People who have lost a right leg above the knee can walk on an unpowered leg, but it gives them no push on stairs, slopes or rising from a chair. A rehabilitation clinic needs a powered knee and ankle prosthesis, complete with its thigh socket. It must follow the wearer's intention from muscle signals in the residual limb, and sense how much weight it carries.

The maker builds 10 a year. It has a general workshop for metal, plastics and electronics. Outside firms cast, mould, cut sheet, grind, harden, coat and make composites and circuit boards.

The leg is used daily on dry floors, at 5 to 35 °C. Peak torque and peak speed don't coincide. Technicians service it, and a bench endurance test comes before first wear. The socket's inside follows the clinic's cast of the limb.

| Need | Target or limit |
|---|---|
| Wearer | up to 112 kg (1,100 N), also with full weight on the forefoot |
| Knee | 85 N m peak, 350°/s, straight to 100° bent |
| Ankle | 110 N m powered peak, 300°/s, 40° toes down to 20° toes up |
| Mass with socket | 5.3 kg at most |
| Knee axis to floor | 500 mm at most |
| Width of shank, slack leads aside | 120 mm at most |
| Foot | 300 x 100 mm at most |
| Supply | carried on the leg; 22.2 V, for the clinic's chargers |
| Loss of supply | both joints still resist motion |
| Muscle signals | nine sites and a reference |
| Alignment coupling | standard male pyramid with four set screws; socket adapter with four M6 on a 36 mm square |

## Design

**What a heavy wearer asks of each joint**

Rising from a chair sets the knee's load: 85 N m, near full bend. Push-off sets the ankle's. With 1,100 N carried 140 mm ahead of the ankle, the moment is 1,100 x 0.14 = 154 N m. The motor gives 110 N m, so something else must give the rest, and only while the shank leans forward over the foot.

**Turning a small motor into 85 and 110 N m**

A screw pushing on a crank is compact, but the knee sweeps about 120°. At ±60° a 50 mm crank has only 25 mm of lever, so 85 N m needs 3.4 kN, and the lever shrinks toward the bend from which the wearer rises. Wheels give the same torque at every angle.

The motors are bought brushless units, 30 x 64 mm and 200 W. The knee needs a ratio near 160. In two chain stages that is 12.6 each: an 8-tooth pinion then drives 101 teeth, a wheel 204 mm across. Three stages fit a slim case: a toothed belt, a 6.35 mm pitch chain, and a matched pair of the same chain at the output. The ratios are 159.4 at the knee and 113.3 at the ankle.

| | Knee | Ankle |
|---|---|---|
| Motor torque at peak, no losses | 85 / 159.4 = 0.53 N m | 110 / 113.3 = 0.97 N m |
| Torque constant | 18 mN m/A | 27.6 mN m/A |
| Current, with a tenth lost | 33 A | 39 A |
| Back-voltage at top speed | 17.5 V | 16.4 V |
| Pull in the output pair (34.4 mm radius) | 2.5 kN | 3.2 kN |

Each output chain may carry 1.1 kN for endless life. The pair is therefore endless to 76 N m, and the peaks use up its life. A larger pitch would widen both cases, so I accept chains as service items. Either chain alone holds the peak: 3.2 kN against 5.5 kN breaking load.

**A spring for the last part of push-off**

Asking the ankle motor for all 154 N m would put 2.2 kN in each output chain, twice its endless load. Instead, eight carbon flats, each 20 x 3 mm, stand behind the ankle. A roller on the foot bracket bends their tips from neutral onward and adds about 4.2 N m a degree. At 11° toes up, motor and spring together give about 156 N m. At 25° the spring gives 98 N m, or 4.0 kN at the roller. Over 54 mm to the fulcrum, shared by eight flats of 30 mm³ section modulus, that is 900 MPa of their 1,600.

**Keeping the shank narrow**

Both gear trains lie flat in two cases on the inner side, one above the other. Forks, motors, battery and electronics stand outward from them. Three 9 mm chains with 0.5 mm between and beside them need 29 mm between floors, which sets the depth of housing and cover. The knee's hub turns in a fork 52 mm wide, with an output bearing on each side of the load. The ankle's fork is 24 mm wide and has a dry bush in its outer cheek. The ankle's cover bearing sees about 3.5 kN, of which the chains give 2.9, against a 3.8 kN static rating. That is under a tenth in hand on an estimate, so this load still needs an exact sum.

The modules meet at a shear-web load cell behind and a pinned strut in front. Strain gauges on both measure the wearer's weight.

**Metal parts at ten a year**

Housings, covers, hub, bracket and load cell are milled from 7075. Castings would need patterns, and every shaft seat would still be bored. Pinion shafts are 16MnCr5, case-hardened because eight teeth wear fast. Sprockets and output shafts are 42CrMo4. An 18 mm hexagon, 0.04 mm oversize, presses into sprocket and hub, so the joint has no play there.

Chains stretch. Each intermediate shaft therefore runs in eccentric carriers, with throws of 1 and 2 mm, that turn in the case walls. One 4 mm key through the hollow shaft turns both ends alike. The motors slide 4.5 mm to tension their belts.

**Foot, socket and coupling**

The foot plate is 7075, 10 mm thick under the bracket and 5 mm at ball and toe, with a foam sole 8 mm thick. The pyramid is steel: its narrowest section, 13.9 mm square, carries 85 N m at 190 MPa. The socket is printed in PA12 to the cast, since each one differs, and lacquered to hold suction. A metal nut plate on top of its 10 mm floor takes the adapter's four screws.

**Power, signals and leads**

A 4.6 Ah pack holds 102 Wh. It is strapped outside the knee housing. Two drive boards and a control board sit in a printed case outside the ankle housing. Energy the pack can't take back goes to a resistor on the knee housing. If supply or controller fails, transistors short the windings and the motors damp the joints.

Nineteen electrodes make nine pairs and a reference, and lead to an amplifier on the socket. One cable passes the knee in a free loop; none runs through a joint. Signal plugs have different pole counts, so each fits only its own socket.

**Building it and getting back in**

Motors and joints go into the open housings first, then load cell and strut join the modules. The endless chains are looped round their loose wheels and lowered in as one train. Covers close on pins, and tension is set from the output back to the motor. Foot, spring, electronics, battery and socket follow, and last a mesh sleeve over the leads.

For later tensioning, the sleeve opens and the battery unstraps to uncover the knee's outer carriers. The electronics case comes off whole by two screws, with its lid on.

**Check against the brief**

- Wearer, 1,100 N: missed at the ankle's steel stop, where the fork's root has too little in hand, and otherwise to be tested. Below about 10.5° toes up, motor and spring can't hold the full 154 N m, so the shank leans forward until they do. Once heat cuts the motor to 13 N m, that point moves to (154 - 13) / 4.2 = 34°, past the steel stop at 30°, so the thicker root must be sized for this too. The foot plate sees about 120 MPa. Floors of 4.5 mm at the knee and 3.5 mm at the ankle, which hold the load cell, would see an estimated 196 MPa at push-off, against the 159 that 7075 bears for 500 million reversals. They carry the wearer, so they are a quarter thicker, 5.7 and 4.4 mm: 196 / 1.25² = 125 MPa. The cell's tongues stand 1.2 mm into the covers, which keeps their own thickness.
- Knee 85 N m and ankle 110 N m: to be tested. Motors and chains reach them, but the belts aren't shown to: the ankle's pulls 39 x 0.0276 / 0.00573 = 188 N, to be checked against its maker's rating. The interval for changing chains must come from the endurance rig.
- Speeds: to be tested. A 20.6 mN m/A winding would need 20.1 V at the knee's top speed, and a low pack doesn't have it: six cells at 3.3 V give 19.8 V. The knee's 18 mN m/A winding needs 17.5 V, for 33 A at peak torque.
- Ranges: met. The knee goes from 5° over-straight to 115°, the ankle from 45° toes down to 25° toes up, against 100°, 40° and 20°.
- Mass: missed. Thigh 1.38, shank 3.97 and foot 0.71 kg make an estimated 6.06 kg, 14 % over. Would the clinic accept this and the weight of the mesh sleeve and a thicker fork root, which the estimate leaves out?
- Knee axis to floor: met, 452 mm of 500.
- Shank width: met, 97.5 mm of 120, from the knee's sensor cap to the bearing carriers.
- Foot: met, 271 x 86 mm of 300 x 100.
- Supply: met, 22.2 V.
- Loss of supply: to be tested.
- Muscle signals: met, nine pairs and a reference. Whether the leg follows the wearer's intention and senses weight truly is to be tested.
- Coupling: met, a standard male pyramid with four set screws, and four M6 on a 36 mm square.
- 5 to 35 °C: to be tested. The drive depends on a regulator on its board. In 45 °C air inside the case an ordinary type is estimated at 123 °C of its 125, so it is a switching type with at most half the loss: 45 + (123 - 45) / 2 = 84 °C.

Other points stay open. Continuous ankle torque is only about 13 N m, less than a heavy wearer's steady walking asks, so the controller cuts current as the winding warms. It first warns the wearer with a buzz of the motors, then eases off gradually: 110 N m held without a step heats the winding (110 / 13)² = 72 times as much as the continuous torque. How far a heavy wearer can walk at full push must be worked out and put to the clinic. Only the last stage is doubled: a broken belt or middle chain frees the joint. The last stage divides the ankle's 110 N m by 4.25, so on its 32.4 mm wheel radius the middle chain pulls 0.8 kN of its endless 1.1 and can stay single. Two 12 mm belts don't fit the motor's 19 mm shaft, so the belt is changed at half the life that the endurance rig shows. A break could still drop the wearer, so the design needs a way to hold the joint without belt or middle chain before release. At the ankle's steel stop, 5° past its range, one spot of the fork's root is estimated at 490 MPa of 503. The root must be thickened and recalculated, but the foot bracket inside the fork and the electronics case outside leave it little room, so all three have to be worked out together. The electronics are open to the air, and the slack leads can snag. A mesh sleeve holds them in, between the spring's fulcrum and the knee cable's tie. Its hook-and-loop seam opens for charging and service. It is soft and takes its shape from the leads, so it isn't drawn. The knee cable's free loop stays outside it and can still snag, so it needs a guard.

The model below doesn't have the thicker fork root, the hold for a joint whose belt or middle chain breaks, or the knee cable's guard yet, and that holds up its release.

design.py (build123d, millimetres) builds the pieces and their assembly, and ends with product, the parts list, where each made piece names the folder of its shop programs. Its other words: bodies: what moves as one, the first standing still; joins: how the copies of a body hold; joints: a tree, each at 0 in the pose drawn; couples: gears, screws, belts and cables; followers: pushed along until they touch; springs: their two ends; cables: drawn only; order: each copy with the way it comes from, and how far; show: about six seconds of the product at work; flexes: a piece that bends as the hinge; in_place: wound, tied or threaded where it sits; carries: the load of its use; yearly: how many are made in a year; spec: the ratings, loads, sizes and flows of such a product; drives: what moves each axis; balances: it walks, flies, swims or balances. Part 1 of 3:

FILE: design.py
"""Most pieces are drawn in the side view from the leg's inner side: X to the rear, Y up the limb
Z toward the other leg, with Z = 0 on the seam between housings and covers."""
from math import acos, asin, atan2, copysign, cos, degrees, dist, hypot, pi, radians, sin, sqrt, tan
from types import SimpleNamespace as Sizes

from build123d import *


# ---------------------------------------------------------------- skeleton and pose
SHANK_LENGTH = 390
ANKLE_HEIGHT = 62
KNEE_BENT, TOES_UP = 95, 2
KNEE_RANGE = (-5, 115)  # over-straight, bent
ANKLE_RANGE = (-45, 25)  # toes down, toes up

# ---------------------------------------------------------------- fits and screws
PRESS, SLIP, LEAD_IN = 0.01, 0.04, 0.3  # bearings: m5 journals; H7 seats, so that a cover lifts off, and N7 in the knee's cheek
DRIVEN = 0.04  # interference of the output hexagons
BREAK = 0.3  # chamfer on the square edges of housings, covers and foot plate that a hand meets; it is milled, not drawn
PITCH = {2: 0.4, 2.5: 0.45, 3: 0.5, 4: 0.7, 5: 0.8, 6: 1, 8: 1.25, 16: 1}
CLEAR = {2: 2.2, 2.5: 2.9, 3: 3.4, 4: 4.5, 5: 5.5, 6: 6.6}
SINK = 2.24  # ISO 10642 head, in diameters

# ---------------------------------------------------------------- gear cases
HOUSING_T, JOINT_T, COVER_T, FLOOR_T = 13, 4, 20, 2  # the covers are deep enough for two chains
HOUSING_ROUND, COVER_ROUND, EDGE = 3, 5, 0.8
BARREL_D, BARREL_END, BARREL_BLEND = 38, -62, 2
FORK_GAP = 0.5
SEAL = Sizes(bore=24, d=31, t=3)  # felt ring round the output
CHEEK_HOLE = 26
BOSS_H = 1
OUTPUT_BOSS_D, OUTPUT_BEARING_Z = 35, 8.5
PUSH_HOLE = 5  # in the middle of each joint's boss, to push its shaft out
HEAD_SEAT, COVER_TAP, LINK_SEAT = COVER_T - 1, 8.5, 14
DOWEL_D, DOWEL_L = 3, 10
CHAIN_WAY = Sizes(depth=1.8, inside=-4.5, outside=3.5)  # in the housing, each side of the output chain's pitch line
MOTOR_CAP = Sizes(d=34, h=2, hole=30, groove=(28.4, 1.3), cord=1, room=(25, 0.5))  # it prises off for the motor's screws

# ---------------------------------------------------------------- drives
MOTOR = Sizes(d=30, length=64, face=-3, pilot=16, pilot_h=1.5, shaft=5, shaft_l=19, flat=2, flat_l=15.5, pcd=22, screws=3)
MOTOR_SLIDE, BARREL_BORE = (-0.5, 4), 30.2  # the motor slides to tension its belt, on heat paste between the bore's flats
BELT = Sizes(pitch=2, width=12, z=2.1, line=0.254, back=0.5, seat=0.6, depth=0.76)  # 2MGT
# ANSI 25H chain, 1.1 kN allowed for endless life. At peak torque the middle chains pull 0.5 kN (knee) and 0.8 kN.
# Each output has a matched pair of separate chains: endless life to 76 N m; at the peaks each pulls 1.2 and 1.6 kN, so they are
# changed by the stride count. Either alone holds the peak (3.2 kN of 5.5), so one that breaks doesn't free the joint.
SINGLE = Sizes(pitch=6.35, roller=3.3, plate_h=5.8, plate_t=1, inside=3.2, pin=9, tooth=2.8, z=-6, rows=[0])
TWIN = Sizes(**{**vars(SINGLE), "z": 8.25, "rows": [-4.75, 4.75]})  # 0.5 beside each chain's pins, for its side play
SMALL_BEARING = Sizes(bore=8, tight=0.009, d=16, w=5, ring=10.6)  # 688: 0.6 kN at most, static rating 0.7
LARGE_BEARING = Sizes(bore=12, tight=0.01, d=24, w=6, ring=15.8)  # 6901, full complement: 1.8 kN of 2.3
OUTPUT_BEARING = Sizes(bore=17, tight=0.01, d=30, w=7, ring=21.2)  # 6903, full complement: 3.5 kN of 3.8
BUSH = Sizes(d=19, length=9, flange=25)  # in the ankle's cheek, which takes the spring's thrust: 4.5 kN at the steel stop, 38 MPa of 80
FIRST = Sizes(hex=10, collar=14, collar_z=(-0.3, 1.9))
SECOND = Sizes(hex=14, collar=17, collar_z=(-2.4, -1.6), shoulder=14, shoulder_t=0.8, scallop=4.4)
NECK_D, NECK_R, PINION_BORE = 10, 0.75, 4.8
OUTPUT_HEX, OUTPUT_BORE = 18, 10
SHIM_T, THRUST_T = 0.5, 1
PULLEY = Sizes(hub_d=16, rim_d=70, web_t=2.5, holes=6, hole_d=18, hole_r=22)
PINION = Sizes(z=(BELT.z - 0.2, BELT.z + BELT.width + 0.2), flange_h=1.6, flange_t=1)
MIDDLE_HUB_D = 26
SPROCKET = Sizes(hub_d=26, rim=(57, 62), hole_d=11, hole_r=22, hole_step=37)
STOP = Sizes(r=21, d=8, slot=8.5, spigot=6, spigot_l=3.5, top=13, boss_d=14)
PAD = Sizes(d=11, t=6, pocket=11.1, stroke=1.8)  # touched at the controller's limit; five degrees on, the post bears on steel
HOLDER = Sizes(d=13, head=2, stem=5)
MAGNET_D, MAGNET_T = 6, 3

# ---------------------------------------------------------------- eccentric bearing carriers
FLANGE_T, CARRIER_FLOOR, CARRIER_SEAT, RING_T = 3.5, 1.5, 1, 2
CARRIER_KEY = 4  # one hexagon key, through the hollow shaft, turns both of its carriers alike
NEW_CHAIN = 25  # degrees from the slack end, which leaves each chain 1.2 % of stretch
SMALL_CARRIER = Sizes(flange=32, body=29, nose=18, screw_r=11, throw=2, bearing=SMALL_BEARING, faces=(-HOUSING_T - RING_T, COVER_T + RING_T))
LARGE_CARRIER = Sizes(flange=38, body=35, nose=26, screw_r=15, throw=1, bearing=LARGE_BEARING, faces=(-HOUSING_T, COVER_T + RING_T))


def polar(r, angle, about=(0, 0)):
    return about[0] + r * cos(radians(angle)), about[1] + r * sin(radians(angle))


def pitch_radius(kind, teeth):
    return kind.pitch * teeth / (2 * pi) if kind is BELT else kind.pitch / (2 * sin(pi / teeth))


class Stage:
    """A belt or chain of so many pitches round a wheel at `at` and a pinion that lies toward `heading`.
    `turn` is the direction of one of the wheel's tooth gaps."""

    def __init__(self, kind, wheel, pinion, pitches, heading, at, turn):
        self.kind, self.wheel, self.pinion, self.pitches = kind, wheel, pinion, pitches
        self.heading, self.at, self.turn, self.ratio = heading, at, turn, wheel / pinion
        self.big, self.small = pitch_radius(kind, wheel), pitch_radius(kind, pinion)
        self.span = 2 * self.big
        for _ in range(30):
            self.leaves = 90 - degrees(asin((self.big - self.small) / self.span))
            self.on_wheel, self.on_pinion = wheel * (1 - self.leaves / 180), pinion * self.leaves / 180
            self.free = (pitches - self.on_wheel - self.on_pinion) / 2
            self.span = hypot(self.free * kind.pitch, self.big - self.small)
        self.start = (turn - heading - self.leaves) * wheel / 360 % 1
        self.pinion_at = polar(self.span, heading, at)
        self.pinion_turn = heading - self.leaves + (self.start - self.on_wheel - self.free) % 1 * 360 / pinion

    def next(self, *sizes):
        return Stage(*sizes, self.pinion_at, self.pinion_turn)

    def station(self, k, inward=0):
        """The middle of roller or tooth k, with the wheel at the origin and the pinion on +X."""
        on_wheel = lambda a: Vector(polar(self.big - inward, a))
        on_pinion = lambda a: Vector(polar(self.small - inward, a, (self.span, 0)))
        t, a = (self.start + k) % self.pitches, self.leaves
        if t < self.on_wheel:
            return on_wheel(a + t * 360 / self.wheel)
        if (t := t - self.on_wheel) < self.free:
            return on_wheel(-a) + (on_pinion(-a) - on_wheel(-a)) * t / self.free
        if (t := t - self.free) < self.on_pinion:
            return on_pinion(t * 360 / self.pinion - a)
        return on_pinion(a) + (on_wheel(a) - on_pinion(a)) * (t - self.on_pinion) / self.free


def gearing(turn, hand, output, middle, belt):
    """Three stages, each as wheel teeth, pinion teeth, pitches and heading, from the joint back to the motor.
    The carriers tighten their chains anticlockwise (hand 1) or clockwise (-1)."""
    output = Stage(TWIN, *output, (0, 0), turn)
    middle = output.next(SINGLE, *middle)
    belt = middle.next(BELT, *belt)
    carriers = [(c, polar(c.throw, stage.heading + hand * NEW_CHAIN, stage.pinion_at), stage.heading + hand * NEW_CHAIN + 180)
                for c, stage in ((SMALL_CARRIER, middle), (LARGE_CARRIER, output))]  # size, seat, direction of the throw
    return Sizes(turn=turn, output=output, middle=middle, belt=belt, ratio=output.ratio * middle.ratio * belt.ratio,
                 second=output.pinion_at, first=middle.pinion_at, motor=belt.pinion_at, carriers=carriers,
                 first_seat=carriers[0][1], second_seat=carriers[1][1], barrel=polar(sum(MOTOR_SLIDE) / 2, belt.heading, belt.pinion_at))


def raked(x, y, *more):
    """A place beside the ankle's spring, in the shank's frame."""
    return *polar(x, -LEAF_RAKE, polar(y, 90 - LEAF_RAKE)), *more


KNEE_GEARS = gearing(-KNEE_BENT, 1, (34, 8, 46, 259), (40, 8, 44, 299), (120, 16, 137, 310))  # 159.4 to 1
ANKLE_GEARS = gearing(-TOES_UP, -1, (34, 8, 46, 90), (32, 8, 40, 80), (120, 18, 140, 113))  # 113.3 to 1

# ---------------------------------------------------------------- parallel spring
# From neutral a roller bends the leaves' tips back. Their saddle rocks on a fulcrum, and a crowned hook holds their upper ends:
# 4.2 N m a degree, 50 N m and 425 MPa at 12 degrees toes up, 98 N m and 900 MPa at the end, 1060 MPa of 1600 at the steel stop.
LEAF_RAKE = 11
LEAF = Sizes(x=(6.5, 30.5), y=(19.5, 157), z=(-33.5, -13.5), root=63, screw_y=151, screw_l=30, hole=5, washer=(4.2, 9, 1), swing=18)
SHOE = Sizes(t=5, y=(20, 32))
SADDLE = Sizes(t=2.5, w=16, y=(68, 80))  # clear of the fulcrum's root; it spreads 8.9 kN: 46 MPa across the fibres
SEAT_TOP, FULCRUM_Y, FULCRUM_R, HOOK_R, LUG_X, LUG_Y, LUG_BLEND = -33.8, 78, 25, 80, 43, (59, 94), 2
FULCRUM = [*[raked(LUG_X - 3, y, 3) for y in LUG_Y], raked(LEAF.x[1] + SADDLE.t + FULCRUM_R, FULCRUM_Y, FULCRUM_R)]
HOOK = [raked(3.3, 143.5, 3), raked(LEAF.x[0] - HOOK_R, LEAF.screw_y, HOOK_R), raked(9.4, 157, -3.1), raked(21, 162, 2), raked(3.3, 161, 3)]
KEEPER = Sizes(x=(LEAF.x[0], LUG_X), w=20, t=1.5, screws=[(LUG_X - 3.6, FULCRUM_Y - 6), (LUG_X - 3.6, FULCRUM_Y + 6)])

# ---------------------------------------------------------------- the two modules, each about its own joint
# An outline is a band drawn anticlockwise round circles (x, y, r); a negative r is a hollow.
RESISTOR = Sizes(at=(41.5, -110), size=(15.8, 20.7, 5), hole_y=5.3, pitch=10)  # TO-247, on the knee housing as its heat sink
KNEE = Sizes(
    **vars(KNEE_GEARS), name="Knee", height=SHANK_LENGTH,
    outline=[(0, 0, 40), (*KNEE_GEARS.second_seat, 47), (-110, -157, -79), (-23, -157.5, 6), (37, -179, 10),
             (*KNEE_GEARS.barrel, 24.5), (97, -121, -40), (*KNEE_GEARS.first_seat, 42.6), (54, -45, -26)],
    cover_room=[(0, 0, 37.9), (-44, -25, -5.5), (*KNEE_GEARS.second_seat, 44.7), (-34.5, -121, -5.5), (*KNEE_GEARS.first_seat, 41.3),
                (-11, -161, -5), (4, -166, 4.5), (37, -179, 7.7), (48, -184.4, 4.5), (57.5, -186, -3.5), (65, -177, 5),
                (57.5, -165, 15.4), (97, -121, -42.3), (*KNEE_GEARS.first_seat, 40.3), (35.5, -80, -5), (8, -66, 20), (23.5, -44, -4.5)],
    housing_room=[(*KNEE_GEARS.second_seat, 45), (-22, -127, -5), (-12, -138, 6.5), (8, -140, 7), (45, -137, 8), (45, -123, 7),
                  (*RESISTOR.at, -5), (36, -98, 6.5), (35.5, -80, -4.7)],
    screws=[(-44, -25), (-34.5, -121), (57.5, -186), (35.5, -80), (23.5, -44)], link_screw=(-11, -161),
    dowel=(-46, -32), link_pin=(-22.5, -156),  # these two locate the cover
    feet=[(-22, -127), (-12, -150), (4, -163)],  # battery tray
    tongue_t=7.3, tongue_screws=[(22, -175), (21, -158)],
    fork_turn=150, fork_floor=19.5, fork_width=52, fork_blend=6, cheek=[(0, 0, 18), (18, 30, 5), (-13, 30, 5)],
    cheek_t=9.5, journal=OUTPUT_BEARING.bore + OUTPUT_BEARING.tight, ball_bearings=(1, 2),
    boss_d=36, post_angle=240, windows=(90, 3), swing=(-KNEE_RANGE[1], -KNEE_RANGE[0]))
ANKLE = Sizes(
    **vars(ANKLE_GEARS), name="Ankle", height=0,
    outline=[(0, 0, 40), (77, 30, -39), (-11, 92, 60), (54.5, 168, 6), (38.5, 196, -22), (*ANKLE_GEARS.barrel, 24.5),
             (-35, 221, 7), (-17, 200, 26), (-110, 148, -75.5), (-2, 80, 44), (-62, 36, -27)],
    cover_room=[(0, 0, 37.9), (33, 39, -5.5), (*ANKLE_GEARS.second, 38), (44, 96, -5.5), (*ANKLE_GEARS.first, 40.2),
                (12, 136, 39.8), (38.5, 196, -24.3), (*ANKLE_GEARS.barrel, 17), (-31.5, 158, -3.8), (-20, 130, 12),
                (-35, 106, -5.5), (-14, 76, 29), (-30.5, 38, -3.3)],
    housing_room=[(*ANKLE_GEARS.second_seat, 37), (*ANKLE_GEARS.first_seat, 17), (14, 156, 8), (-19, 160, 7), (-22, 128, 10),
                  (-35, 106, -5)],
    screws=[(33, 39), (44, 96), (55.5, 168), (-31.5, 158), (-35, 106), (-30.5, 38)], link_screw=(-35, 205),
    dowel=(36, 46), link_pin=(-24.5, 215),
    feet=[(-17, 36), (5, 169)],  # electronics case
    tongue_t=8.6, tongue_screws=[(44.5, 166), (43, 144)],
    fork_turn=0, fork_floor=34, fork_blend=4, cheek=[(-1, -0.5, 19.5), raked(10.9, 21, -5), (6.5, 42.5, 5), (-22, 42.5, 5)],
    fork_width=24,  # room for the spring's roller
    cheek_t=8.5, journal=OUTPUT_BEARING.bore - SLIP, ball_bearings=(3,),
    boss_d=17, post_angle=90, windows=(186, 5), swing=(-ANKLE_RANGE[1], -ANKLE_RANGE[0]))
# Each housing's outline, and the line of its rounded edge: the ankle's carries the fulcrum's lug, where the rounding runs out
KNEE.plate = KNEE.rounded = KNEE.outline
ANKLE.plate = [*ANKLE.outline[:2], (50, 33, -12), *FULCRUM[:2], raked(60.5, 122, -31), *ANKLE.outline[3:]]
ANKLE.rounded = [*ANKLE.plate[:2], (43.1, 31, -5.1), *[(x, y, 6.5) for x, y, r in FULCRUM[:2]], raked(37.8, 109.4, -5.1), *ANKLE.plate[5:]]
MODULES = (KNEE, ANKLE)
BELT_HOLE = Sizes(d=7, at=(-36.3, 164, 6), turn=12, plug=(7.2, 5), head=(11, 3))  # in the ankle cover's front, to feel the belt's tension
# With the knee straight, a key reaches the inner alignment screw through cover, sprocket and housing, at up to 7 degrees of tilt each way
KEY_SLOT = Sizes(w=5.5, cover=(15.5, 28), sprocket=(20, 28.7), housing=(23.5, 29.5))  # heights of the slots' ends
KEY_WINDOW = [(3, 25, 3.2), (-3, 25, 3.2)]  # in the sprocket's web, for a socket that leans forward or back

# ---------------------------------------------------------------- between the modules
LINK = [(*ANKLE.link_pin, 6), (KNEE.link_pin[0], KNEE.link_pin[1] + KNEE.height, 6), (-27, 238, 5), (-36, 223, 5)]
LINK_Z, LINK_ROOM, LINK_GAP, LINK_NOTCH_Y = (0.1, 11.9), 12, 0.5, 216
LINK_PIN = Sizes(d=6, z=(-9.5, 14.5))  # in double shear, between housing and cover
LINK_POCKET_D = 8
SENSOR = Sizes(block=[(21.5, 193.5, 3), (38.5, 196, 20), (54.5, 179, 3), (54.5, 193.5, 3)], z=(-12.5, 15.5), post_z=12.5, post_root=2)
# Its thick posts reach past the first screw in each module, and run on as tongues in the housings
SENSOR_FRONT, SENSOR_REAR = [(13.5, 212, 3.5), SENSOR.block[1], (34, 173.3, -3)], [(54.5, 172.9, -3), *SENSOR.block[2:], (36, 200.5, -4)]
SENSOR.posts = [(28.5, 215.5, 3.5), (13.5, 220, 3.5), *SENSOR_FRONT, (40.5, 169.5, 3.5), (48, 161, 3.5), *SENSOR_REAR]
SENSOR.tongues = [(28.5, 236, 3.5), (13.5, 236, 3.5), *SENSOR_FRONT, (35.5, 158, 3.5), (35.5, 139.5, 3.5), (48, 139.5, 3.5), *SENSOR_REAR]
# Each tongue bears by a chamfered land, which ends short of the housing's rounded edge
KNEE.land = [*SENSOR.tongues[:2], (13.5, 216, 3.5), (28.5, 210.5, 3.5)]
ANKLE.land = [*SENSOR.tongues[5:8], (48, 169, 3.5), (40.5, 169, 3.5)]
WEB = Sizes(at=(34.5, 186.5), d=12, z=(0, 3), lead_hole=1.5, lead_at=(34.5, 190.3))  # the shear web
TONGUE_GAP = 0.05  # the tongues are screwed to the floors of their pockets, and the walls back the screws
TONGUE_TOP = 1.2  # they stand this far into the covers, which leaves thick floors under them: 125 MPa at push-off
TONGUE_ROOT = 1.5  # radius between a pocket's floor and its walls, and the lands' chamfer
RELIEF_Z = TONGUE_ROOT - KNEE.tongue_t  # the tongues' face between land and block
POST_WINDOW = Sizes(at=(42, 162.5), d=22)  # in the ankle's cover: it clears the post's root, and the wall between post and belt ends blunt
GAUGE = (6, 5, 0.8)  # potted in its pocket with silicone, which also holds its lead

# ---------------------------------------------------------------- knee hub and socket adapter
HUB = Sizes(r=17, edge=2, neck_w=34, seat=13, pilot_d=20)
DOME = Sizes(d=33, h=22, r=26, crown_d=23)
PYRAMID = Sizes(top=17, h=9, angle=14, corners=20.5, root_r=2.5, screws=26)  # standard male prosthetic pyramid (modular four-screw system)
RECEIVER = Sizes(start=23, body_d=36, lug_d=15, lug_r=21, plate=51, plate_r=10, plate_y=49, top=55, room=24)
ADAPTER_HOLES = 36  # standard four-hole prosthetic adapter, M6
SOCKET_PLATE_D, SOCKET_PLATE_T, SLEEVE_D = 62, 10, 10
END_PAD = Sizes(d=62.4, t=4)  # foam over the socket plate, in the same pocket and flush with the cup

# ---------------------------------------------------------------- angle sensor caps
CAP = Sizes(outline=[(0, 0, 16), (5, 19, 4.5), (-5, 19, 4.5)], h=6.5, round=4, room_d=20.1, room_h=4.5, spigot=1.5, recess=1.6,
            screws=[(5, 18.5), (-5, 18.5)], seat=3, way=3.2, way_out=16)
ANGLE_SENSOR = Sizes(d=20, t=1.6, chip=6, chip_h=1.2, tab=(3, 13))

# ---------------------------------------------------------------- foot
BRACKET = Sizes(hub_r=16, sole=-44, base_t=3, side_blend=10, screws=(-12, 12),
                base=[(-12, 11, 23), (3, 11, 23)])  # the base in plan: x to the rear, y outward
CAM = Sizes(arm=25, pin=8, hole=7.98, pin_l=20, nose=[(11.2, 19.3, -6.2), (-1.3, 24.5, 7)])
CAM_JOURNAL = 7.98  # 8 f7, for the roller's bush, ISO 3547
ROLLER = Sizes(d=13, bore=10, w=8)  # on a dry bush, centred on the leaves
# In plan: x toward the other leg, y to the rear
SOLE = [(-4, 50, 23), (5, 10, 50), (-166, -45, -120), (-6, -135, 54), (-24, -164, 34), (-2, -182, 13), (-60, -122, 86),
        (104, -55, -82), (-20, 15, 45)]
PLATE = [(-4, 49, 19), (6, 10, 45), (-158, -45, -120), (-3, -135, 49), (-22, -163, 28), (-3, -181, 10), (-60, -122, 83),
         (104, -55, -85), (-20, 15, 42)]
SOLE_T, TOE_T, HEEL_T, TOE_CAP_T = 8, 5, 5.5, 1
BALL_Y, TOE_SPRING_R, PLATFORM = -110, 400, (-44, 32)

# ---------------------------------------------------------------- electronics, in the raked frame
RAKE = 8  # the case leans back by this
CASE = Sizes(x=(-47, 7), y=(26, 163), z=(-44, -17), wall=2, r=5, lid=2, foot_d=9, foot_h=6, notch=(-34.5, 49.5),
             rests=[(-38, 56), (-41, 146), (-3.5, 104)])
CASE_WINDOWS = [(62, -30.5, 52, 13), (135, -35, 36, 4), (132, -26, 42, 4)]  # y, z, length, width
BOARD_T, BOARD_W, BOARD_R, BOARD_HOLE = 1.6, 48, 3, 2.7
DRIVE_L, DRIVE_Y, DRIVE_HOLES = 52, (80, 134), (41, 45)
CONTROL_Z, STANDOFF_L, INSERT_L = -21.5, 10, 4
# On a drive board. The motor plug's thumb latch: how far it stands out, its width, and where it starts
MOTOR_PLUG = Sizes(at=(-16, -8), size=(12.6, 17.8), h=28, latch=(4.5, 6, 8), pitch=5.7, pegs=(3.18, 21.74))  # Mega-Fit
POWER_PLUG = Sizes(at=(18.5, -8), size=(8.1, 15.5), h=24, pitch=7.2)  # XT60
BRAKE_PLUG = Sizes(at=(-1, 21.5), size=(10.2, 5.2), h=19, pitch=5)  # XT30, on the knee's only
RIBBON_AT = [(12, 16), (0, -34), (0, 12)]  # under a drive board; on the control board, for the knee and the ankle
CONTROL_PLUGS = {"gauge": (-13, 50.9), "knee": (-4.55, 49.8), "ankle": (4.55, 49.8), "trunk": (13, 49.8)}
HALL_PLUGS, THERMISTOR_PLUG, LAMP_PADS = [(-9, 41.5), (1.5, 41.5)], (-18, 41.5), (11, 41.5)
# Every signal lead plugs in from outside, into a socket on the case's shelf. Spare poles give each plug its own width, so that it fits
# only its own socket. Poles, x and row; the two rows turn their latches away from each other, with room for a finger between
SIGNALS = {"battery": (2, -39.5, 0), "gauge": (4, -31, 0), "ankle": (7, -2, 0),
           "knee motor": (8, -37.5, 1), "knee": (6, -25.5, 1), "ankle motor": (9, -13, 1), "trunk": (5, -1, 1)}
SIGNAL = Sizes(rows=(33, 47), pitch=1, ends=1.5, t=3, h=12, enters=5, rib=(0.8, 0.5), wall=0.7, socket=(5, 11))
LATCH = Sizes(w=3, t=0.8, barb=0.5, nose=2, catch=3.2, hinge=(7, 7.7))  # pressed above its hinge, it lets go; heights on the plug
LAMP_AT = (-10.2, 33)
TIES, TIE = [(2, 182, -83), (0, 86, -74)], Sizes(d=7, t=1, w=2.5, head=4.5)  # on the shank
BATTERY = Sizes(at=(-12, -114), tilt=14, size=(54, 116, 43), r=4)
TRAY = Sizes(z=-19, t=2, lip=9, gap=0.3, foot_d=9, pad=1, sunk=2, rests=[(-20, 48), (22, -38)], rib=((-3, 0), (-45, 13)))
SCREW_WAY = 7.2  # in lid and battery pad, over the screws that hold case and tray
TIE_EYE = Sizes(at=(BATTERY.size[0] / 2 + TRAY.gap + TRAY.t, 40, -24.5), out=5.8, w=9, t=2.4, slot=(2, 3.5))  # anchors the knee loop
BATTERY_Z = TRAY.z - TRAY.t - TRAY.pad
STRAP = Sizes(y=25, w=20, t=1.5, tail=(15, 15))

# ---------------------------------------------------------------- socket: z up the thigh, x to the front, y inward
SOCKET = [(0, 35, 35), (6, 42, 41), (14, 48, 46), (26, 54, 51), (42, 59, 55), (60, 62, 58), (90, 65, 62),
          (140, 69, 67), (200, 74, 73), (270, 80, 80), (345, 86, 88)]  # z, half depth, half width
CUP = [(24, 33, 32), (26.5, 42, 39.5), (32, 48.5, 45.5)]  # inside, from the end pad to the wall
SOCKET_FLOOR, SOCKET_WALLS = 10, {42: 5.5, 60: 5, 90: 4, 140: 3.5, 200: 3, 270: 3, 345: 3}  # walls by height
BRIM = [(-100, 338), (-50, 326), (0, 296), (55, 272), (100, 262)]  # y, z
BRIM_FLARE, BRIM_R = [(-18, -1), (-6, 5.5), (6, 5.5)], 3.5  # the rolled edge: heights over the brim, and how far it stands out of the skin
SOCKET_ANGLES = [22.5 * k for k in range(-4, 12)]
# Round the socket from its front toward its inner side, and height
MUSCLES = {"rectus femoris": (-10, 140), "vastus lateralis": (-45, 110), "tensor fasciae latae": (-52, 275),
           "sartorius": (14, 195), "vastus medialis": (20, 105), "adductor magnus": (45, 140), "gracilis": (65, 175),
           "biceps femoris": (-165, 130), "semitendinosus": (170, 125)}
REFERENCE_SITE, VALVE_SITE, PLUG_SITE, AMPLIFIER_SITE = (-100, 230), (-46, 40), (-80, 31), (128, 107)
PAIR, SEAT_W, SEAT_OUT, SEAT_IN, ELECTRODE_D, ELECTRODE_H = 18, 14, 1, -2.8, 9.5, 3
VALVE = Sizes(d=24, nut=4, stem=16, button=9, seat=27, grip=6, flange=(21, 1.5), dish=5)
TRUNK_PLUG = Sizes(d=9, length=16, boot=16, lift=6, lean=24, cradle=(14, 9))
# Between each plug and its grommet lie 11 mm, to draw the plug and to fan out the cores
AMPLIFIER = Sizes(size=(100, 44), r=6, h=11, wall=2, lid=1.6, board=(64, 38), board_z=5, holes=[(-28.5, 15.5), (28.5, -15.5)],
                  plug_x=28.8, lid_screws=(89, 33))
# Slit from one side, for leads with their plugs on; the lid holds them shut, a seventh tight on the jackets
GROMMET = Sizes(size=(24, 6), r=1, t=4, slit=(20.5, 1.5), eye=2.6, cut=0.4, lip=1.2)


# ================================================================ sketches and features
def loop(circles, grow=0):
    """The face inside a band that runs anticlockwise round circles (x, y, r), grown all round."""
    circles = [(x, y, r + grow) for x, y, r in circles]
    normals = [degrees(atan2(b[1] - a[1], b[0] - a[0]) + asin((a[2] - b[2]) / dist(a[:2], b[:2]))) - 90
               for a, b in zip(circles, circles[1:] + circles[:1])]
    with BuildSketch() as sketch:
        with BuildLine():
            for k, (x, y, r) in enumerate(circles):
                arrives, leaves, before = normals[k - 1], normals[k], circles[k - 1]
                sweep = (leaves - arrives) % 360 if r > 0 else -((arrives - leaves) % 360)
                Line(polar(before[2], arrives, before), polar(r, arrives, (x, y)))
                ThreePointArc(*[polar(r, arrives + sweep * f, (x, y)) for f in (0, 0.5, 1)])
        make_face()
    return sketch.sketch


def panel(xs, ys, r=0):
    """A rectangle between two x and two y."""
    with BuildSketch() as sketch:
        with Locations((sum(xs) / 2, sum(ys) / 2)):
            RectangleRounded(xs[1] - xs[0], ys[1] - ys[0], r) if r else Rectangle(xs[1] - xs[0], ys[1] - ys[0])
    return sketch.sketch


def about(middle, width):
    return middle - width / 2, middle + width / 2


def hexagon(across_flats):
    with BuildSketch() as sketch:
        RegularPolygon(across_flats / 2, 6, major_radius=False)
    return sketch.sketch


def figure(points):
    with BuildSketch() as sketch:
        with BuildLine():
            Polyline(*points, close=True)
        make_face()
    return sketch.sketch


def tip_radius(kind, teeth):
    return pitch_radius(kind, teeth) - BELT.line if kind is BELT else round(kind.pitch * (0.5 + 1 / tan(pi / teeth)) / 2, 1)


def toothed(kind, teeth):
    """A sprocket's or pulley's outline: round seats and straight flanks, the first gap on +X."""
    tip = tip_radius(kind, teeth)
    if kind is BELT:
        seat, centre, flank = BELT.seat, tip - BELT.depth + BELT.seat, 14
    else:
        seat, centre, flank = kind.roller / 2 + 0.05, pitch_radius(kind, teeth), 27 + 90 / teeth
    foot = polar(seat, 90 + flank, (centre, 0))
    along = centre * cos(radians(flank))
    top = polar(sqrt(tip ** 2 - hypot(*foot) ** 2 + along ** 2) - along, flank, foot)
    with BuildSketch() as sketch:
        with BuildLine():
            for k in range(teeth):
                at = lambda p, side=1, step=0: Vector(p[0], side * p[1]).rotate(Axis.Z, (k + step) * 360 / teeth)
                Line(at(top, -1), at(foot, -1))
                ThreePointArc(at(foot, -1), at((centre - seat, 0)), at(foot))
                Line(at(foot), at(top))
                ThreePointArc(at(top), at((tip, 0), step=0.5), at(top, -1, 1))
        make_face()
    return sketch.sketch


def slab(sketch, z0, z1, mode=Mode.ADD, plane=Plane.XY):
    """Extrudes a sketch between two heights over a plane."""
    extrude(plane.offset(z0) * sketch, amount=z1 - z0, dir=plane.z_dir, mode=mode)


def rod(d, z0, z1, at=((0, 0),), mode=Mode.ADD):
    with Locations(*[(x, y, (z0 + z1) / 2) for x, y in at]):
        Cylinder(d / 2, abs(z1 - z0), mode=mode)


def bore(d, z0, z1, at=((0, 0),), lead=0):
    """A hole from its mouth at z0 to z1, with a lead-in chamfer or countersink."""
    rod(d, z0, z1, at, Mode.SUBTRACT)
    if lead:
        with Locations(*[Location((x, y, z0), (180 * (z1 < z0), 0, 0)) for x, y in at]):
            Cone(d / 2 + lead, d / 2, lead, align=(Align.CENTER, Align.CENTER, Align.MIN), mode=Mode.SUBTRACT)


def countersunk(size, z0, z1, at):
    bore(CLEAR[size], z0, z1, at, (SINK * size - CLEAR[size]) / 2)


def turned(profile, mode=Mode.ADD):
    """Revolves a profile of (radius, z) about Z."""
    revolve(Plane.XZ * figure(profile), Axis.Z, mode=mode)


def stepped(start, *steps, lead=LEAD_IN):
    """The profile of a shaft from z = start, chamfered at both ends, through steps of (diameter, to z),
    or (diameter, to z, chamfer at its start, chamfer at its end)."""
    points, z = [], start
    for d, to, *chamfers in steps:
        a, b = chamfers or (0, 0)
        points += dict.fromkeys([(d / 2 - a, z), (d / 2, z + a), (d / 2, to - b), (d / 2 - b, to)])
        z = to
    (r0, z0), (r1, z1) = points[0], points[-1]
    return [(0, z0), (r0 - lead, z0), (r0, z0 + lead), *points[1:-1], (r1, z1 - lead), (r1 - lead, z1), (0, z1)]


def cut_to(sketch, z0, z1):
    """Takes away what lies outside a sketch between two heights."""
    slab(panel((-60, 60), (-60, 60)) - sketch, z0, z1, Mode.SUBTRACT)


def level(part, z):
    """The largest flat face at a height."""
    return part.faces().filter_by(Plane.XY).filter_by_position(Axis.Z, z - 0.01, z + 0.01).sort_by(SortBy.AREA)[-1]


# ================================================================ housings and covers
def cheek_faces(m):
    """The inner and the outer face of a fork's cheek, and the inner face of its bearing."""
    inner = -JOINT_T - m.fork_width
    return inner, inner - m.cheek_t, inner + FORK_GAP - THRUST_T


def in_fork(m, points):
    return [tuple(Vector(p).rotate(Axis.Z, m.fork_turn))[:2] for p in points]


def in_module(m, circles):
    """Circles of the shank, about a module's own joint."""
    return [(x, y - m.height, r) for x, y, r in circles]


def motor_screws(at=(0, 0), heading=180):
    """One screw lies between the belt's runs and one outside each."""
    return [polar(MOTOR.pcd / 2, heading - 180 + k * 360 / MOTOR.screws, at) for k in range(MOTOR.screws)]


def motor_slot(m, d, at):
    return loop([(*polar(s, m.belt.heading, at), d / 2) for s in MOTOR_SLIDE])


def pitch_band(stage, grow):
    return loop([(*stage.at, stage.big), (*stage.pinion_at, stage.small)], grow)


def chain_way(m):
    return pitch_band(m.output, CHAIN_WAY.outside) - pitch_band(m.output, CHAIN_WAY.inside)


def boss_diameter(c):
    return c.flange + 1 + 2 * RING_T


def carrier_pad(m):
    """The land under a housing's small carrier; the ankle's runs into the spring's hook."""
    seat = (*m.first_seat, boss_diameter(SMALL_CARRIER) / 2)
    return loop([seat, HOOK[0], HOOK[-1]]) if m is ANKLE else Pos(m.first_seat) * Face(Wire.make_circle(seat[2]))


def output_boss(m):
    return loop([(0, 0, OUTPUT_BOSS_D / 2), (*polar(STOP.r, m.post_angle), STOP.boss_d / 2)])


def link_pocket(m):
    """Room for the link in a cover, open toward the other module and to the front."""
    low, rear, high, front = [(x, y, r + LINK_GAP) for x, y, r in in_module(m, LINK)]
    if m is KNEE:
        return loop([low, rear, high, (front[0] - 10, *high[1:]), (front[0] - 10, *low[1:])])
    return loop([low, rear, high, (front[0] - 15, *high[1:]), (front[0] - 15, LINK_NOTCH_Y + 3, 3)])


def pocket(circles, grow, z0, z1):
    """A pocket from its mouth at z0 to z1, with a lead-in."""
    slab(loop(circles, grow), *sorted((z0, z1)), Mode.SUBTRACT)
    loft([Pos(0, 0, z0) * loop(circles, grow + LEAD_IN), Pos(0, 0, z0 + copysign(LEAD_IN, z1 - z0)) * loop(circles, grow)],
         ruled=True, mode=Mode.SUBTRACT)


def key_slot(heights):
    return loop([(0, y, KEY_SLOT.w / 2) for y in heights])


def thin_end(m, short=0):
    """Where a housing's outer face lies flat beside the joint's hub."""
    return Rot(0, 0, m.fork_turn) * panel((-60, 60), (-60, m.fork_floor - m.fork_blend - 2 - short))


def rim_chamfer(m):
    with BuildPart() as part:
        slab(thin_end(m), -JOINT_T, EDGE - JOINT_T + 0.2)
        loft([Pos(0, 0, rise - JOINT_T) * loop(m.outline, rise - EDGE) for rise in (-0.4, EDGE + 0.4)], ruled=True, mode=Mode.SUBTRACT)
    return part.part


def tongue_room(m):
    """The load sensor's tongue prises on this pocket's floor at every stride, so the floor is blended into the walls."""
    with BuildPart() as part:
        slab(loop(in_module(m, SENSOR.tongues), TONGUE_GAP), -m.tongue_t, 0)
        fillet(level(part, -m.tongue_t).edges(), TONGUE_ROOT)
    return part.part


def housing(m):
    cheek_in, cheek_out, _ = cheek_faces(m)
    fork, floor = Rot(0, 0, m.fork_turn), FLOOR_T - HOUSING_T
    with BuildPart() as part:
        slab(loop(m.rounded), -HOUSING_T, 0)
        fillet(level(part, -HOUSING_T).edges(), HOUSING_ROUND)
        # fork and motor barrel, blended into the outer face
        slab(fork * loop(m.cheek), cheek_out, -HOUSING_T)
        fillet(level(part, -HOUSING_T).inner_wires()[0].edges(), m.fork_blend)
        rod(BARREL_D, BARREL_END, -HOUSING_T, [m.barrel])
        fillet(level(part, -HOUSING_T).inner_wires().sort_by_distance(m.barrel)[0].edges(), BARREL_BLEND)
        chamfer(level(part, cheek_out).edges() + level(part, BARREL_END).edges(), EDGE)
        slab(panel((-60, m.fork_floor), (cheek_in, -JOINT_T), m.fork_blend), -80, 80, Mode.SUBTRACT, Plane(fork * Plane.YZ.location))
        add(rim_chamfer(m), mode=Mode.SUBTRACT)
        slab(carrier_pad(m), SMALL_CARRIER.faces[0], -HOUSING_T)
        # chain room and the seats of the shafts
        slab(loop(m.housing_room), floor, 0, Mode.SUBTRACT)
        slab(chain_way(m), -CHAIN_WAY.depth, 0, Mode.SUBTRACT)
        bore(SMALL_CARRIER.flange + 1, floor, floor - RING_T, [m.first_seat])
        for c, at, _ in m.carriers:
            bore(c.body, c.faces[0], 0, [at], LEAD_IN)
        bore(SEAL.d, 0, -JOINT_T - m.fork_blend, lead=LEAD_IN)
        bore(STOP.spigot, 0, -JOINT_T - 0.5, [polar(STOP.r, m.post_angle)], LEAD_IN)
        bore(2.5, cheek_out, cheek_out + 6, in_fork(m, CAP.screws))
        # motor seat
        pocket([(*polar(s, m.belt.heading, m.motor), BARREL_BORE / 2) for s in MOTOR_SLIDE], 0, BARREL_END, MOTOR.face)
        for d, at in ((MOTOR.pilot, m.motor), *[(CLEAR[3], at) for at in motor_screws(m.motor, m.belt.heading)]):
            slab(motor_slot(m, d, at), MOTOR.face, 0, Mode.SUBTRACT)
        # cover screws, pins and the load sensor's pocket
        bore(3, 0, -COVER_TAP, m.screws)
        bore(4, 0, -7.5, [m.link_screw])
        bore(DOWEL_D, 0, -DOWEL_L / 2, [m.dowel], LEAD_IN)
        bore(LINK_PIN.d, 0, LINK_PIN.z[0], [m.link_pin], LEAD_IN)
        pocket(in_module(m, SENSOR.tongues), TONGUE_GAP, 0, TONGUE_ROOT - m.tongue_t)
        add(tongue_room(m), mode=Mode.SUBTRACT)
        countersunk(5, -HOUSING_T, -m.tongue_t, m.tongue_screws)
    return part.part


def make_knee_housing():
    cheek_in, cheek_out, bearing_in = cheek_faces(KNEE)
    with BuildPart() as part:
        add(housing(KNEE))
        bore(OUTPUT_BEARING.d - PRESS, cheek_in + KNEE.fork_blend, bearing_in - OUTPUT_BEARING.w)
        bore(CHEEK_HOLE, cheek_out, cheek_in, lead=LEAD_IN)
        slab(key_slot(KEY_SLOT.housing), -JOINT_T, 0, Mode.SUBTRACT)
        bore(3, -HOUSING_T, 7 - HOUSING_T, [*KNEE.feet, RESISTOR.at])
    return part.part


LEAF_SCREW = Rot(0, 0, -LEAF_RAKE) * Location((LEAF.x[1], LEAF.screw_y, sum(LEAF.z) / 2), (0, 90, 0))  # on the leaves' back
CASE_SEATS = (cheek_faces(ANKLE)[1], -HOUSING_T)  # the case stands on the fork and on the outer face
ANKLE_TAPPED = [*[(*at, z) for at, z in zip(ANKLE.feet, CASE_SEATS)], *[raked(*at, SEAT_TOP) for at in KEEPER.screws]]


def fulcrum_lug():
    """The spring bends it at every stride, so its root is blended into the housing's face."""
    with BuildPart() as part:
        slab(loop(FULCRUM, LUG_BLEND + 1), -HOUSING_T, 1 - HOUSING_T)
        slab(loop(FULCRUM), SEAT_TOP, -HOUSING_T)
        fillet(level(part, -HOUSING_T).inner_wires()[0].edges(), LUG_BLEND)
    return part.part


def make_ankle_housing():
    cheek_in, cheek_out, bearing_in = cheek_faces(ANKLE)
    with BuildPart() as part:
        add(housing(ANKLE))
        bore(CHEEK_HOLE, cheek_in, bearing_in)
        bore(CHEEK_HOLE, cheek_out, cheek_out + CAP.recess, lead=LEAD_IN)
        bore(BUSH.d, bearing_in, cheek_out, lead=LEAD_IN)
        add(fulcrum_lug())
        slab(panel((30, 80), (28, 130)) - loop(ANKLE.plate), SEAT_TOP, 0, Mode.SUBTRACT)
        slab(loop(HOOK), SEAT_TOP, -HOUSING_T)
        for *at, z in ANKLE_TAPPED:
            bore(3, z, z + 7.5, [at])
        with Locations(LEAF_SCREW):
            bore(4, 0, -LEAF.screw_l - 1)
    return part.part


def cover(m):
    floor, seat = COVER_T - FLOOR_T, OUTPUT_BEARING_Z + OUTPUT_BEARING.w
    with BuildPart() as part:
        slab(loop(m.outline), 0, COVER_T)
        fillet(level(part, COVER_T).edges(), COVER_ROUND)
        for d, h, at in ((m.boss_d, BOSS_H, (0, 0)), *[(boss_diameter(c), RING_T, at) for c, at, _ in m.carriers]):
            with Locations((*at, COVER_T + h / 2)):
                Cone(d / 2, d / 2 - h, h)
        slab(loop(m.cover_room), 0, floor, Mode.SUBTRACT)
        slab(link_pocket(m), 0, LINK_ROOM, Mode.SUBTRACT)
        slab(loop(in_module(m, SENSOR.posts), LINK_GAP), 0, SENSOR.post_z + LINK_GAP, Mode.SUBTRACT)
        slab(loop(in_module(m, SENSOR.tongues), LINK_GAP / 2), 0, TONGUE_TOP + TONGUE_GAP, Mode.SUBTRACT)
        slab(output_boss(m), OUTPUT_BEARING_Z, floor)
        bore(OUTPUT_BEARING.d, OUTPUT_BEARING_Z, seat, lead=LEAD_IN)
        bore(CHEEK_HOLE, seat, seat + 0.3)  # clears the inner ring
        bore(PUSH_HOLE, seat, COVER_T + BOSS_H)
        bore(MOTOR_CAP.hole, COVER_T, floor, [m.barrel], LEAD_IN)
        for c, at, _ in m.carriers:
            bore(c.body, c.faces[1], floor, [at], LEAD_IN)
            bore(c.flange + 1, floor, floor + RING_T, [at])
        bore(STOP.d, OUTPUT_BEARING_Z, STOP.top + 0.2, [polar(STOP.r, m.post_angle)], LEAD_IN)
        for size, head, seat, at in ((3, 6, HEAD_SEAT, m.screws), (4, 7.5, LINK_SEAT, [m.link_screw])):
            bore(CLEAR[size], 0, seat, at)
            bore(head, COVER_T, seat, at)
        bore(DOWEL_D, 0, DOWEL_L / 2 + 0.5, [m.dowel], LEAD_IN)
        bore(LINK_PIN.d, LINK_ROOM, LINK_PIN.z[1] + 0.3, [m.link_pin], LEAD_IN)
    return part.part


def make_knee_cover():
    with BuildPart() as part:
        add(cover(KNEE))
        slab(key_slot(KEY_SLOT.cover), OUTPUT_BEARING_Z, COVER_T + BOSS_H, Mode.SUBTRACT)
    return part.part


BELT_HOLE_AT = Pos(BELT_HOLE.at) * Rot(0, 0, BELT_HOLE.turn) * Rot(0, -90, 0)  # Z out of the cover


def make_ankle_cover():
    with BuildPart() as part:
        add(cover(ANKLE))
        bore(POST_WINDOW.d, 0, SENSOR.post_z + LINK_GAP, [POST_WINDOW.at])
        with Locations(BELT_HOLE_AT):
            bore(BELT_HOLE.d, 5, -15)
    return part.part


def shaft_ends(c):
    return c.faces[0] - FLANGE_T + CARRIER_FLOOR, c.faces[1] + FLANGE_T - CARRIER_FLOOR


def carrier_screws(c):
    return [polar(c.screw_r, 45 + 90 * k, (c.throw, 0)) for k in range(4)]


def carrier_profile(c):
    nose = FLANGE_T - CARRIER_FLOOR - c.bearing.w + 0.2
    body, flange = (c.body - SLIP) / 2, c.flange / 2
    return [(0, nose), (body, nose), (body, 0), (flange, 0), (flange, FLANGE_T - 1), (flange - 1, FLANGE_T), (0, FLANGE_T)]


def carrier(c):
    """An eccentric cap: turned in the wall, it moves its shaft and so tensions the chain."""
    seat, centre, nose = FLANGE_T - CARRIER_FLOOR, [(c.throw, 0)], carrier_profile(c)[0][1]
    with BuildPart() as part:
        turned(carrier_profile(c))
        bore(c.flange, nose, 0.2 - FLOOR_T)
        rod(c.nose, nose, 0, centre)
        bore(c.bearing.d, nose, seat, centre, LEAD_IN)
        bore(c.bearing.d - 2.5, seat, seat + 0.3, centre)
        slab(Pos(centre[0]) * hexagon(CARRIER_KEY + SLIP), seat, FLANGE_T, Mode.SUBTRACT)
        bore(CLEAR[2], FLANGE_T, nose, carrier_screws(c))
        bore(4, FLANGE_T, CARRIER_SEAT, carrier_screws(c))
    return part.part


def make_small_carrier():
    return carrier(SMALL_CARRIER)


def make_large_carrier():
    return carrier(LARGE_CARRIER)


def clamp_ring(c):
    with BuildPart() as part:
        rod(c.flange, 0, RING_T)
        bore(c.nose + 0.3, 0, RING_T, [(c.throw, 0)])
        bore(2, 0, RING_T, carrier_screws(c))
    return part.part


def make_small_clamp_ring():
    return clamp_ring(SMALL_CARRIER)


def make_large_clamp_ring():
    return clamp_ring(LARGE_CARRIER)


MOTOR_CAP_PROFILE = stepped(-FLOOR_T - 0.3, (MOTOR_CAP.hole - 0.1, -MOTOR_CAP.groove[1]), (MOTOR_CAP.groove[0], 0),
                            (MOTOR_CAP.d, MOTOR_CAP.h, 0.6, 1))


def make_motor_cap():
    with BuildPart() as part:
        turned(MOTOR_CAP_PROFILE)
        bore(*MOTOR_CAP.room, MOTOR_CAP_PROFILE[0][1])
    return part.part


def make_sensor_cap():
    """Its spigot centres it in the cheek; the sensor fits its room closely, with its tab in the cable way."""
    with BuildPart() as part:
        slab(loop(CAP.outline), 0, CAP.h)
        fillet(level(part, CAP.h).edges(), CAP.round)
        rod(CHEEK_HOLE - SLIP, -CAP.spigot, 0)
        bore(CAP.room_d, -CAP.spigot, CAP.room_h, lead=LEAD_IN)
        slab(panel(about(0, CAP.way), (0, 30)), -CAP.spigot, CAP.room_h, Mode.SUBTRACT)
        slab(panel(about(0, CAP.way), (CAP.way_out, 30), 1.5), 0, CAP.h, Mode.SUBTRACT)
        bore(CLEAR[2.5], 0, CAP.h, CAP.screws)
        bore(5, CAP.h, CAP.seat, CAP.screws)
    return part.part


# ================================================================ shafts and wheels
FIRST_ENDS, SECOND_ENDS = shaft_ends(SMALL_CARRIER), shaft_ends(LARGE_CARRIER)


def over_corners(across_flats):
    """The turned diameter that leaves small lands on a hexagon's corners."""
    return round(across_flats / cos(pi / 6) - 0.2, 1)


def rows(kind):
    """Where each row of a chain's teeth starts and ends."""
    return [about(kind.z + row, kind.tooth) for row in kind.rows]


def pinion_shaft(profile, stage, teeth_to, across_flats, hexagon_z):
    """A hollow shaft with its pinion between filleted necks, and a hexagon for its wheel."""
    with BuildPart() as part:
        turned(profile)
        roots = part.edges().filter_by(GeomType.CIRCLE).filter_by(lambda e: abs(e.radius - NECK_D / 2) < 0.01)
        fillet(roots.filter_by_position(Axis.Z, rows(SINGLE)[0][0] - 0.1, COVER_T), NECK_R)
        cut_to(toothed(stage.kind, stage.pinion), rows(stage.kind)[0][0], teeth_to)
        cut_to(hexagon(across_flats - SLIP), *hexagon_z)
        bore(PINION_BORE, profile[0][1], profile[-1][1])
    return part.part


def first_shaft_profile():
    (low, high), [(z0, z1)], b = FIRST_ENDS, rows(SINGLE), SMALL_BEARING
    return stepped(low, (b.bore + b.tight, low + b.w), (NECK_D, z0), (2 * tip_radius(SINGLE, KNEE.middle.pinion), z1),
                   (NECK_D, FIRST.collar_z[0]), (FIRST.collar, FIRST.collar_z[1]),
                   (over_corners(FIRST.hex), high - b.w - SHIM_T, 0, 0.8), (b.bore + b.tight, high))


def make_first_shaft():
    return pinion_shaft(first_shaft_profile(), KNEE.middle, rows(SINGLE)[0][1], FIRST.hex, (FIRST.collar_z[1], FIRST_ENDS[1]))


def second_shaft_profile():
    (low, high), b, tip = SECOND_ENDS, LARGE_BEARING, 2 * tip_radius(TWIN, KNEE.output.pinion)
    return stepped(low, (b.bore + b.tight, low + b.w + SHIM_T), (over_corners(SECOND.hex), SECOND.collar_z[0], 0.5, 0),
                   (SECOND.collar, SECOND.collar_z[1]), *[step for z0, z1 in rows(TWIN) for step in ((NECK_D, z0), (tip, z1))],
                   (NECK_D, high - b.w - SECOND.shoulder_t), (SECOND.shoulder, high - b.w), (b.bore + b.tight, high))


SCALLOPS = [polar(KNEE.output.small, k * 360 / KNEE.output.pinion) for k in range(KNEE.output.pinion)]


def make_second_shaft():
    """Scallops in the bearing's shoulder let the tooth cutter's shank pass."""
    with BuildPart() as part:
        add(pinion_shaft(second_shaft_profile(), KNEE.output, SECOND_ENDS[1], SECOND.hex, (SECOND_ENDS[0], SECOND.collar_z[0])))
        bore(SECOND.scallop, rows(TWIN)[1][1] + NECK_R, SECOND_ENDS[1], SCALLOPS)
    return part.part


PULLEY_HUB = (FIRST.collar_z[1], FIRST_ENDS[1] - SMALL_BEARING.w - SHIM_T)

def make_large_pulley():
    (start, end), top = PULLEY_HUB, BELT.z + BELT.width
    with BuildPart() as part:
        slab(toothed(BELT, KNEE.belt.wheel), start, top)
        bore(PULLEY.rim_d, top, start + PULLEY.web_t)
        rod(PULLEY.hub_d, start, end)
        with PolarLocations(PULLEY.hole_r, PULLEY.holes):
            bore(PULLEY.hole_d, start, end)
        slab(hexagon(FIRST.hex), start, end, Mode.SUBTRACT)
    return part.part


def middle_sprocket_profile(m):
    [(z0, z1)] = rows(SINGLE)
    return stepped(SECOND_ENDS[0] + LARGE_BEARING.w + SHIM_T, (MIDDLE_HUB_D, z0), (2 * tip_radius(SINGLE, m.middle.wheel), z1),
                   (MIDDLE_HUB_D, SECOND.collar_z[0]))


def middle_sprocket(m):
    start, end = middle_sprocket_profile(m)[0][1], SECOND.collar_z[0]
    inner, outer = MIDDLE_HUB_D / 2 + 0.5, round(m.middle.big) - 5.5
    with BuildPart() as part:
        slab(toothed(SINGLE, m.middle.wheel), *rows(SINGLE)[0])
        rod(MIDDLE_HUB_D, start, end)
        with PolarLocations((inner + outer) / 2, 6):
            bore(outer - inner, start, end)
        slab(hexagon(SECOND.hex), start, end, Mode.SUBTRACT)
    return part.part


def make_knee_middle_sprocket():
    return middle_sprocket(KNEE)


def make_ankle_middle_sprocket():
    return middle_sprocket(ANKLE)


SPROCKET_WEB = (rows(TWIN)[0][0], OUTPUT_BEARING_Z - THRUST_T)


def beyond_limits(m, by):
    """The directions, on the output sprocket, that lie so many millimetres beyond the stop post's middle at each limit."""
    beyond = 2 * degrees(asin(by / 2 / STOP.r))
    return m.post_angle - m.swing[1] - beyond, m.post_angle - m.swing[0] + beyond


def pad_places(m):
    return [polar(STOP.r, a) for a in beyond_limits(m, (STOP.d + PAD.d) / 2)]


def output_sprocket_profile(m):
    ((z0, z1), (z2, z3)), tip = rows(TWIN), 2 * tip_radius(TWIN, m.output.wheel)
    return stepped(-JOINT_T - FORK_GAP, (SPROCKET.hub_d, z0), (tip, z1), (SPROCKET.rim[1], z2), (tip, z3))


def output_sprocket(m):
    """Dished, so that the cover's bearing lies inside its rim."""
    profile, (first, last), (window, count) = output_sprocket_profile(m), beyond_limits(m, PAD.stroke - (STOP.slot - STOP.d) / 2), m.windows
    start, end = profile[0][1], profile[-1][1]
    with BuildPart() as part:
        turned(profile)
        cut_to(toothed(TWIN, m.output.wheel) + Face(Wire.make_circle(SPROCKET.rim[1] / 2)), start, end)
        bore(SPROCKET.rim[0], end, SPROCKET_WEB[1])
        with BuildSketch():
            SlotArc(Edge.make_three_point_arc(*[polar(STOP.r, a) for a in (first, (first + last) / 2, last)]), STOP.slot)
        extrude(amount=end, dir=(0, 0, 1), mode=Mode.SUBTRACT)
        bore(PAD.pocket, *SPROCKET_WEB, pad_places(m))
        bore(SPROCKET.hole_d, *SPROCKET_WEB, [polar(SPROCKET.hole_r, window + k * SPROCKET.hole_step) for k in range(count)])
        slab(hexagon(OUTPUT_HEX), start, end, Mode.SUBTRACT)
    return part.part


def make_knee_output_sprocket():
    """The key's slot ends under a tooth that lies on the chains' slack side while the knee lifts its wearer."""
    with BuildPart() as part:
        add(output_sprocket(KNEE))
        slab(key_slot(KEY_SLOT.sprocket), 0, COVER_T, Mode.SUBTRACT)
        slab(loop(KEY_WINDOW), *SPROCKET_WEB, Mode.SUBTRACT)
    return part.part


def make_ankle_output_sprocket():
    return output_sprocket(ANKLE)


def output_shaft_profile(m):
    b, (_, cheek_out, bearing_in) = OUTPUT_BEARING, cheek_faces(m)
    return stepped(cheek_out + HOLDER.head, (m.journal, bearing_in + THRUST_T), (OUTPUT_HEX + 4, OUTPUT_BEARING_Z - THRUST_T, 2.2, 2.2),
                   (b.bore + b.tight, OUTPUT_BEARING_Z + b.w), lead=0.5)


def output_shaft(m):
    """Its ground hexagon is pressed into hub and sprocket, so that the joint has no play."""
    profile = output_shaft_profile(m)
    with BuildPart() as part:
        turned(profile)
        cut_to(hexagon(OUTPUT_HEX + DRIVEN), profile[0][1], profile[-1][1])
        bore(OUTPUT_BORE, profile[0][1], profile[-1][1], lead=LEAD_IN)
    return part.part


def make_knee_output_shaft():
    return output_shaft(KNEE)


def make_ankle_output_shaft():
    return output_shaft(ANKLE)


HOLDER_PROFILE = stepped(-HOLDER.stem, (OUTPUT_BORE - SLIP, 0), (HOLDER.d, HOLDER.head))
POST_PROFILE = stepped(-STOP.spigot_l, (STOP.spigot - SLIP, 0), (STOP.d - SLIP, STOP.top))


def make_magnet_holder():
    with BuildPart() as part:
        turned(HOLDER_PROFILE)
        bore(MAGNET_D + 0.1, HOLDER.head, HOLDER.head - MAGNET_T)
    return part.part


def make_stop_post():
    """Borne by housing and cover; retaining compound on its spigot keeps it from rattling."""
    with BuildPart() as part:
        turned(POST_PROFILE)
    return part.part


def make_stop_pad():
    with BuildPart() as part:
        rod(PAD.d, 0, PAD.t)
    return part.part


# ================================================================ between the modules
LINK_PINS = [c[:2] for c in LINK[:2]]
LINK_MIDDLE = tuple(sum(v) / 2 for v in zip(*LINK_PINS))


def make_link():
    """A strut on two pins; a gauge in its pocket measures its share of the load."""
    with BuildPart() as part:
        slab(loop(LINK), *LINK_Z)
        bore(LINK_PIN.d, *LINK_Z, LINK_PINS, LEAD_IN)
        bore(LINK_POCKET_D, LINK_Z[0], sum(LINK_Z) / 2, [LINK_MIDDLE])
    return part.part


def sensor_posts():
    """The tongues bend at every stride, so the posts' ends are blended into them."""
    with BuildPart() as part:
        slab(loop(SENSOR.posts, SENSOR.post_root + 0.5), TONGUE_TOP - 1, TONGUE_TOP)
        slab(loop(SENSOR.posts), TONGUE_TOP, SENSOR.post_z)
        fillet(level(part, TONGUE_TOP).inner_wires()[0].edges(), SENSOR.post_root)
        slab(loop(SENSOR.tongues), -1, SENSOR.post_z, Mode.INTERSECT)
    return part.part


def make_load_sensor():
    """A shear-web cell: the knee's post stands on its front end, its rear end on the ankle's post.
    A gauge on each face of the web cancels sideways bending."""
    with BuildPart() as part:
        for m in MODULES:
            slab(loop(m.land), -m.tongue_t, 0)
            chamfer(level(part, -m.tongue_t).edges(), TONGUE_ROOT)
        slab(loop(SENSOR.tongues), RELIEF_Z, TONGUE_TOP)
        add(sensor_posts())
        slab(loop(SENSOR.block), *SENSOR.z)
        for face, web in zip(SENSOR.z, WEB.z):
            bore(WEB.d, face, web, [WEB.at])
        bore(WEB.lead_hole, *WEB.z, [WEB.lead_at])
        for m in MODULES:
            bore(5, -m.tongue_t, 2, [(x, y + m.height) for x, y in m.tongue_screws])
    return part.part


# ================================================================ knee hub
DOME_CENTRE = DOME.h - sqrt(DOME.r ** 2 - (DOME.d / 2) ** 2)
PYRAMID_FOOT = DOME_CENTRE + sqrt(DOME.r ** 2 - (DOME.crown_d / 2) ** 2)
PYRAMID_WAIST = PYRAMID.top - 2 * PYRAMID.h * tan(radians(PYRAMID.angle))
PYRAMID_SCREWS = [(x, y) for x in about(0, PYRAMID.screws) for y in about(0, PYRAMID.screws)]
HUB_LENGTH = KNEE.fork_width - 2 * FORK_GAP


def make_knee_hub():
    """Z up the thigh, the knee's axis along Y. A channel and a pilot take the pyramid's flange."""
    with BuildPart() as part:
        Cylinder(HUB.r, HUB_LENGTH, rotation=(90, 0, 0))
        chamfer(part.edges().filter_by(GeomType.CIRCLE), HUB.edge)
        slab(panel(about(0, 2 * HUB.r), about(0, HUB.neck_w)), 0, HUB.seat)
        slab(panel(about(0, 2 * HUB.r), about(0, HUB.neck_w)), HUB.seat, HUB.r, Mode.SUBTRACT)
        rod(HUB.pilot_d - SLIP, HUB.seat, HUB.r)
        bore(4, HUB.seat, HUB.seat - 9, PYRAMID_SCREWS)
        slab(hexagon(OUTPUT_HEX), *about(0, HUB_LENGTH), Mode.SUBTRACT, Plane.XZ)
    return part.part


def beside_pyramid():
    """In the side view, the room beside one face of the pyramid, with the root's radius."""
    far, top = HUB.r + 5, PYRAMID_FOOT + PYRAMID.h
    with BuildSketch() as sketch:
        add(figure([(PYRAMID_WAIST / 2, PYRAMID_FOOT), (far, PYRAMID_FOOT), (far, top), (PYRAMID.top / 2, top)]))
        fillet(sketch.vertices().sort_by(Axis.X)[0], PYRAMID.root_r)
    return sketch.sketch


def make_pyramid():
    """Steel: 85 N m give 190 MPa in its waist."""
    with BuildPart() as part:
        slab(panel(about(0, 2 * HUB.r), about(0, HUB.neck_w - 0.2)), HUB.seat, HUB.r)
        with BuildSketch(Plane.XZ):
            with BuildLine():
                Polyline((DOME.crown_d / 2, PYRAMID_FOOT), (0, PYRAMID_FOOT), (0, HUB.r), (DOME.d / 2, HUB.r), (DOME.d / 2, DOME.h))
                RadiusArc((DOME.crown_d / 2, PYRAMID_FOOT), (DOME.d / 2, DOME.h), DOME.r)
            make_face()
        revolve(axis=Axis.Z)
        rod(PYRAMID.corners, PYRAMID_FOOT, PYRAMID_FOOT + PYRAMID.h)
        for k in range(4):
            slab(beside_pyramid(), -HUB.r, HUB.r, Mode.SUBTRACT, Plane.XZ.rotated((0, 0, 90 * k)))
        bore(HUB.pilot_d, HUB.seat, HUB.r + 0.5, lead=0.5)
        bore(CLEAR[4], HUB.seat, HUB.r, PYRAMID_SCREWS)
        bore(8, PYRAMID_FOOT, HUB.r, PYRAMID_SCREWS)
    return part.part


# ================================================================ foot and spring
CAM_ANGLE = LEAF_RAKE + degrees(asin((LEAF.x[0] - SHOE.t - ROLLER.d / 2) / CAM.arm))  # behind the upright; it touches at neutral
CAM_PIN = polar(CAM.arm, 90 - CAM_ANGLE)
BRACKET_WEB = (-JOINT_T - ANKLE.fork_width + FORK_GAP, -JOINT_T - FORK_GAP)
ROLLER_Z = about(sum(LEAF.z) / 2, ROLLER.w)
NOSE_Z = ROLLER_Z[1] + 0.2
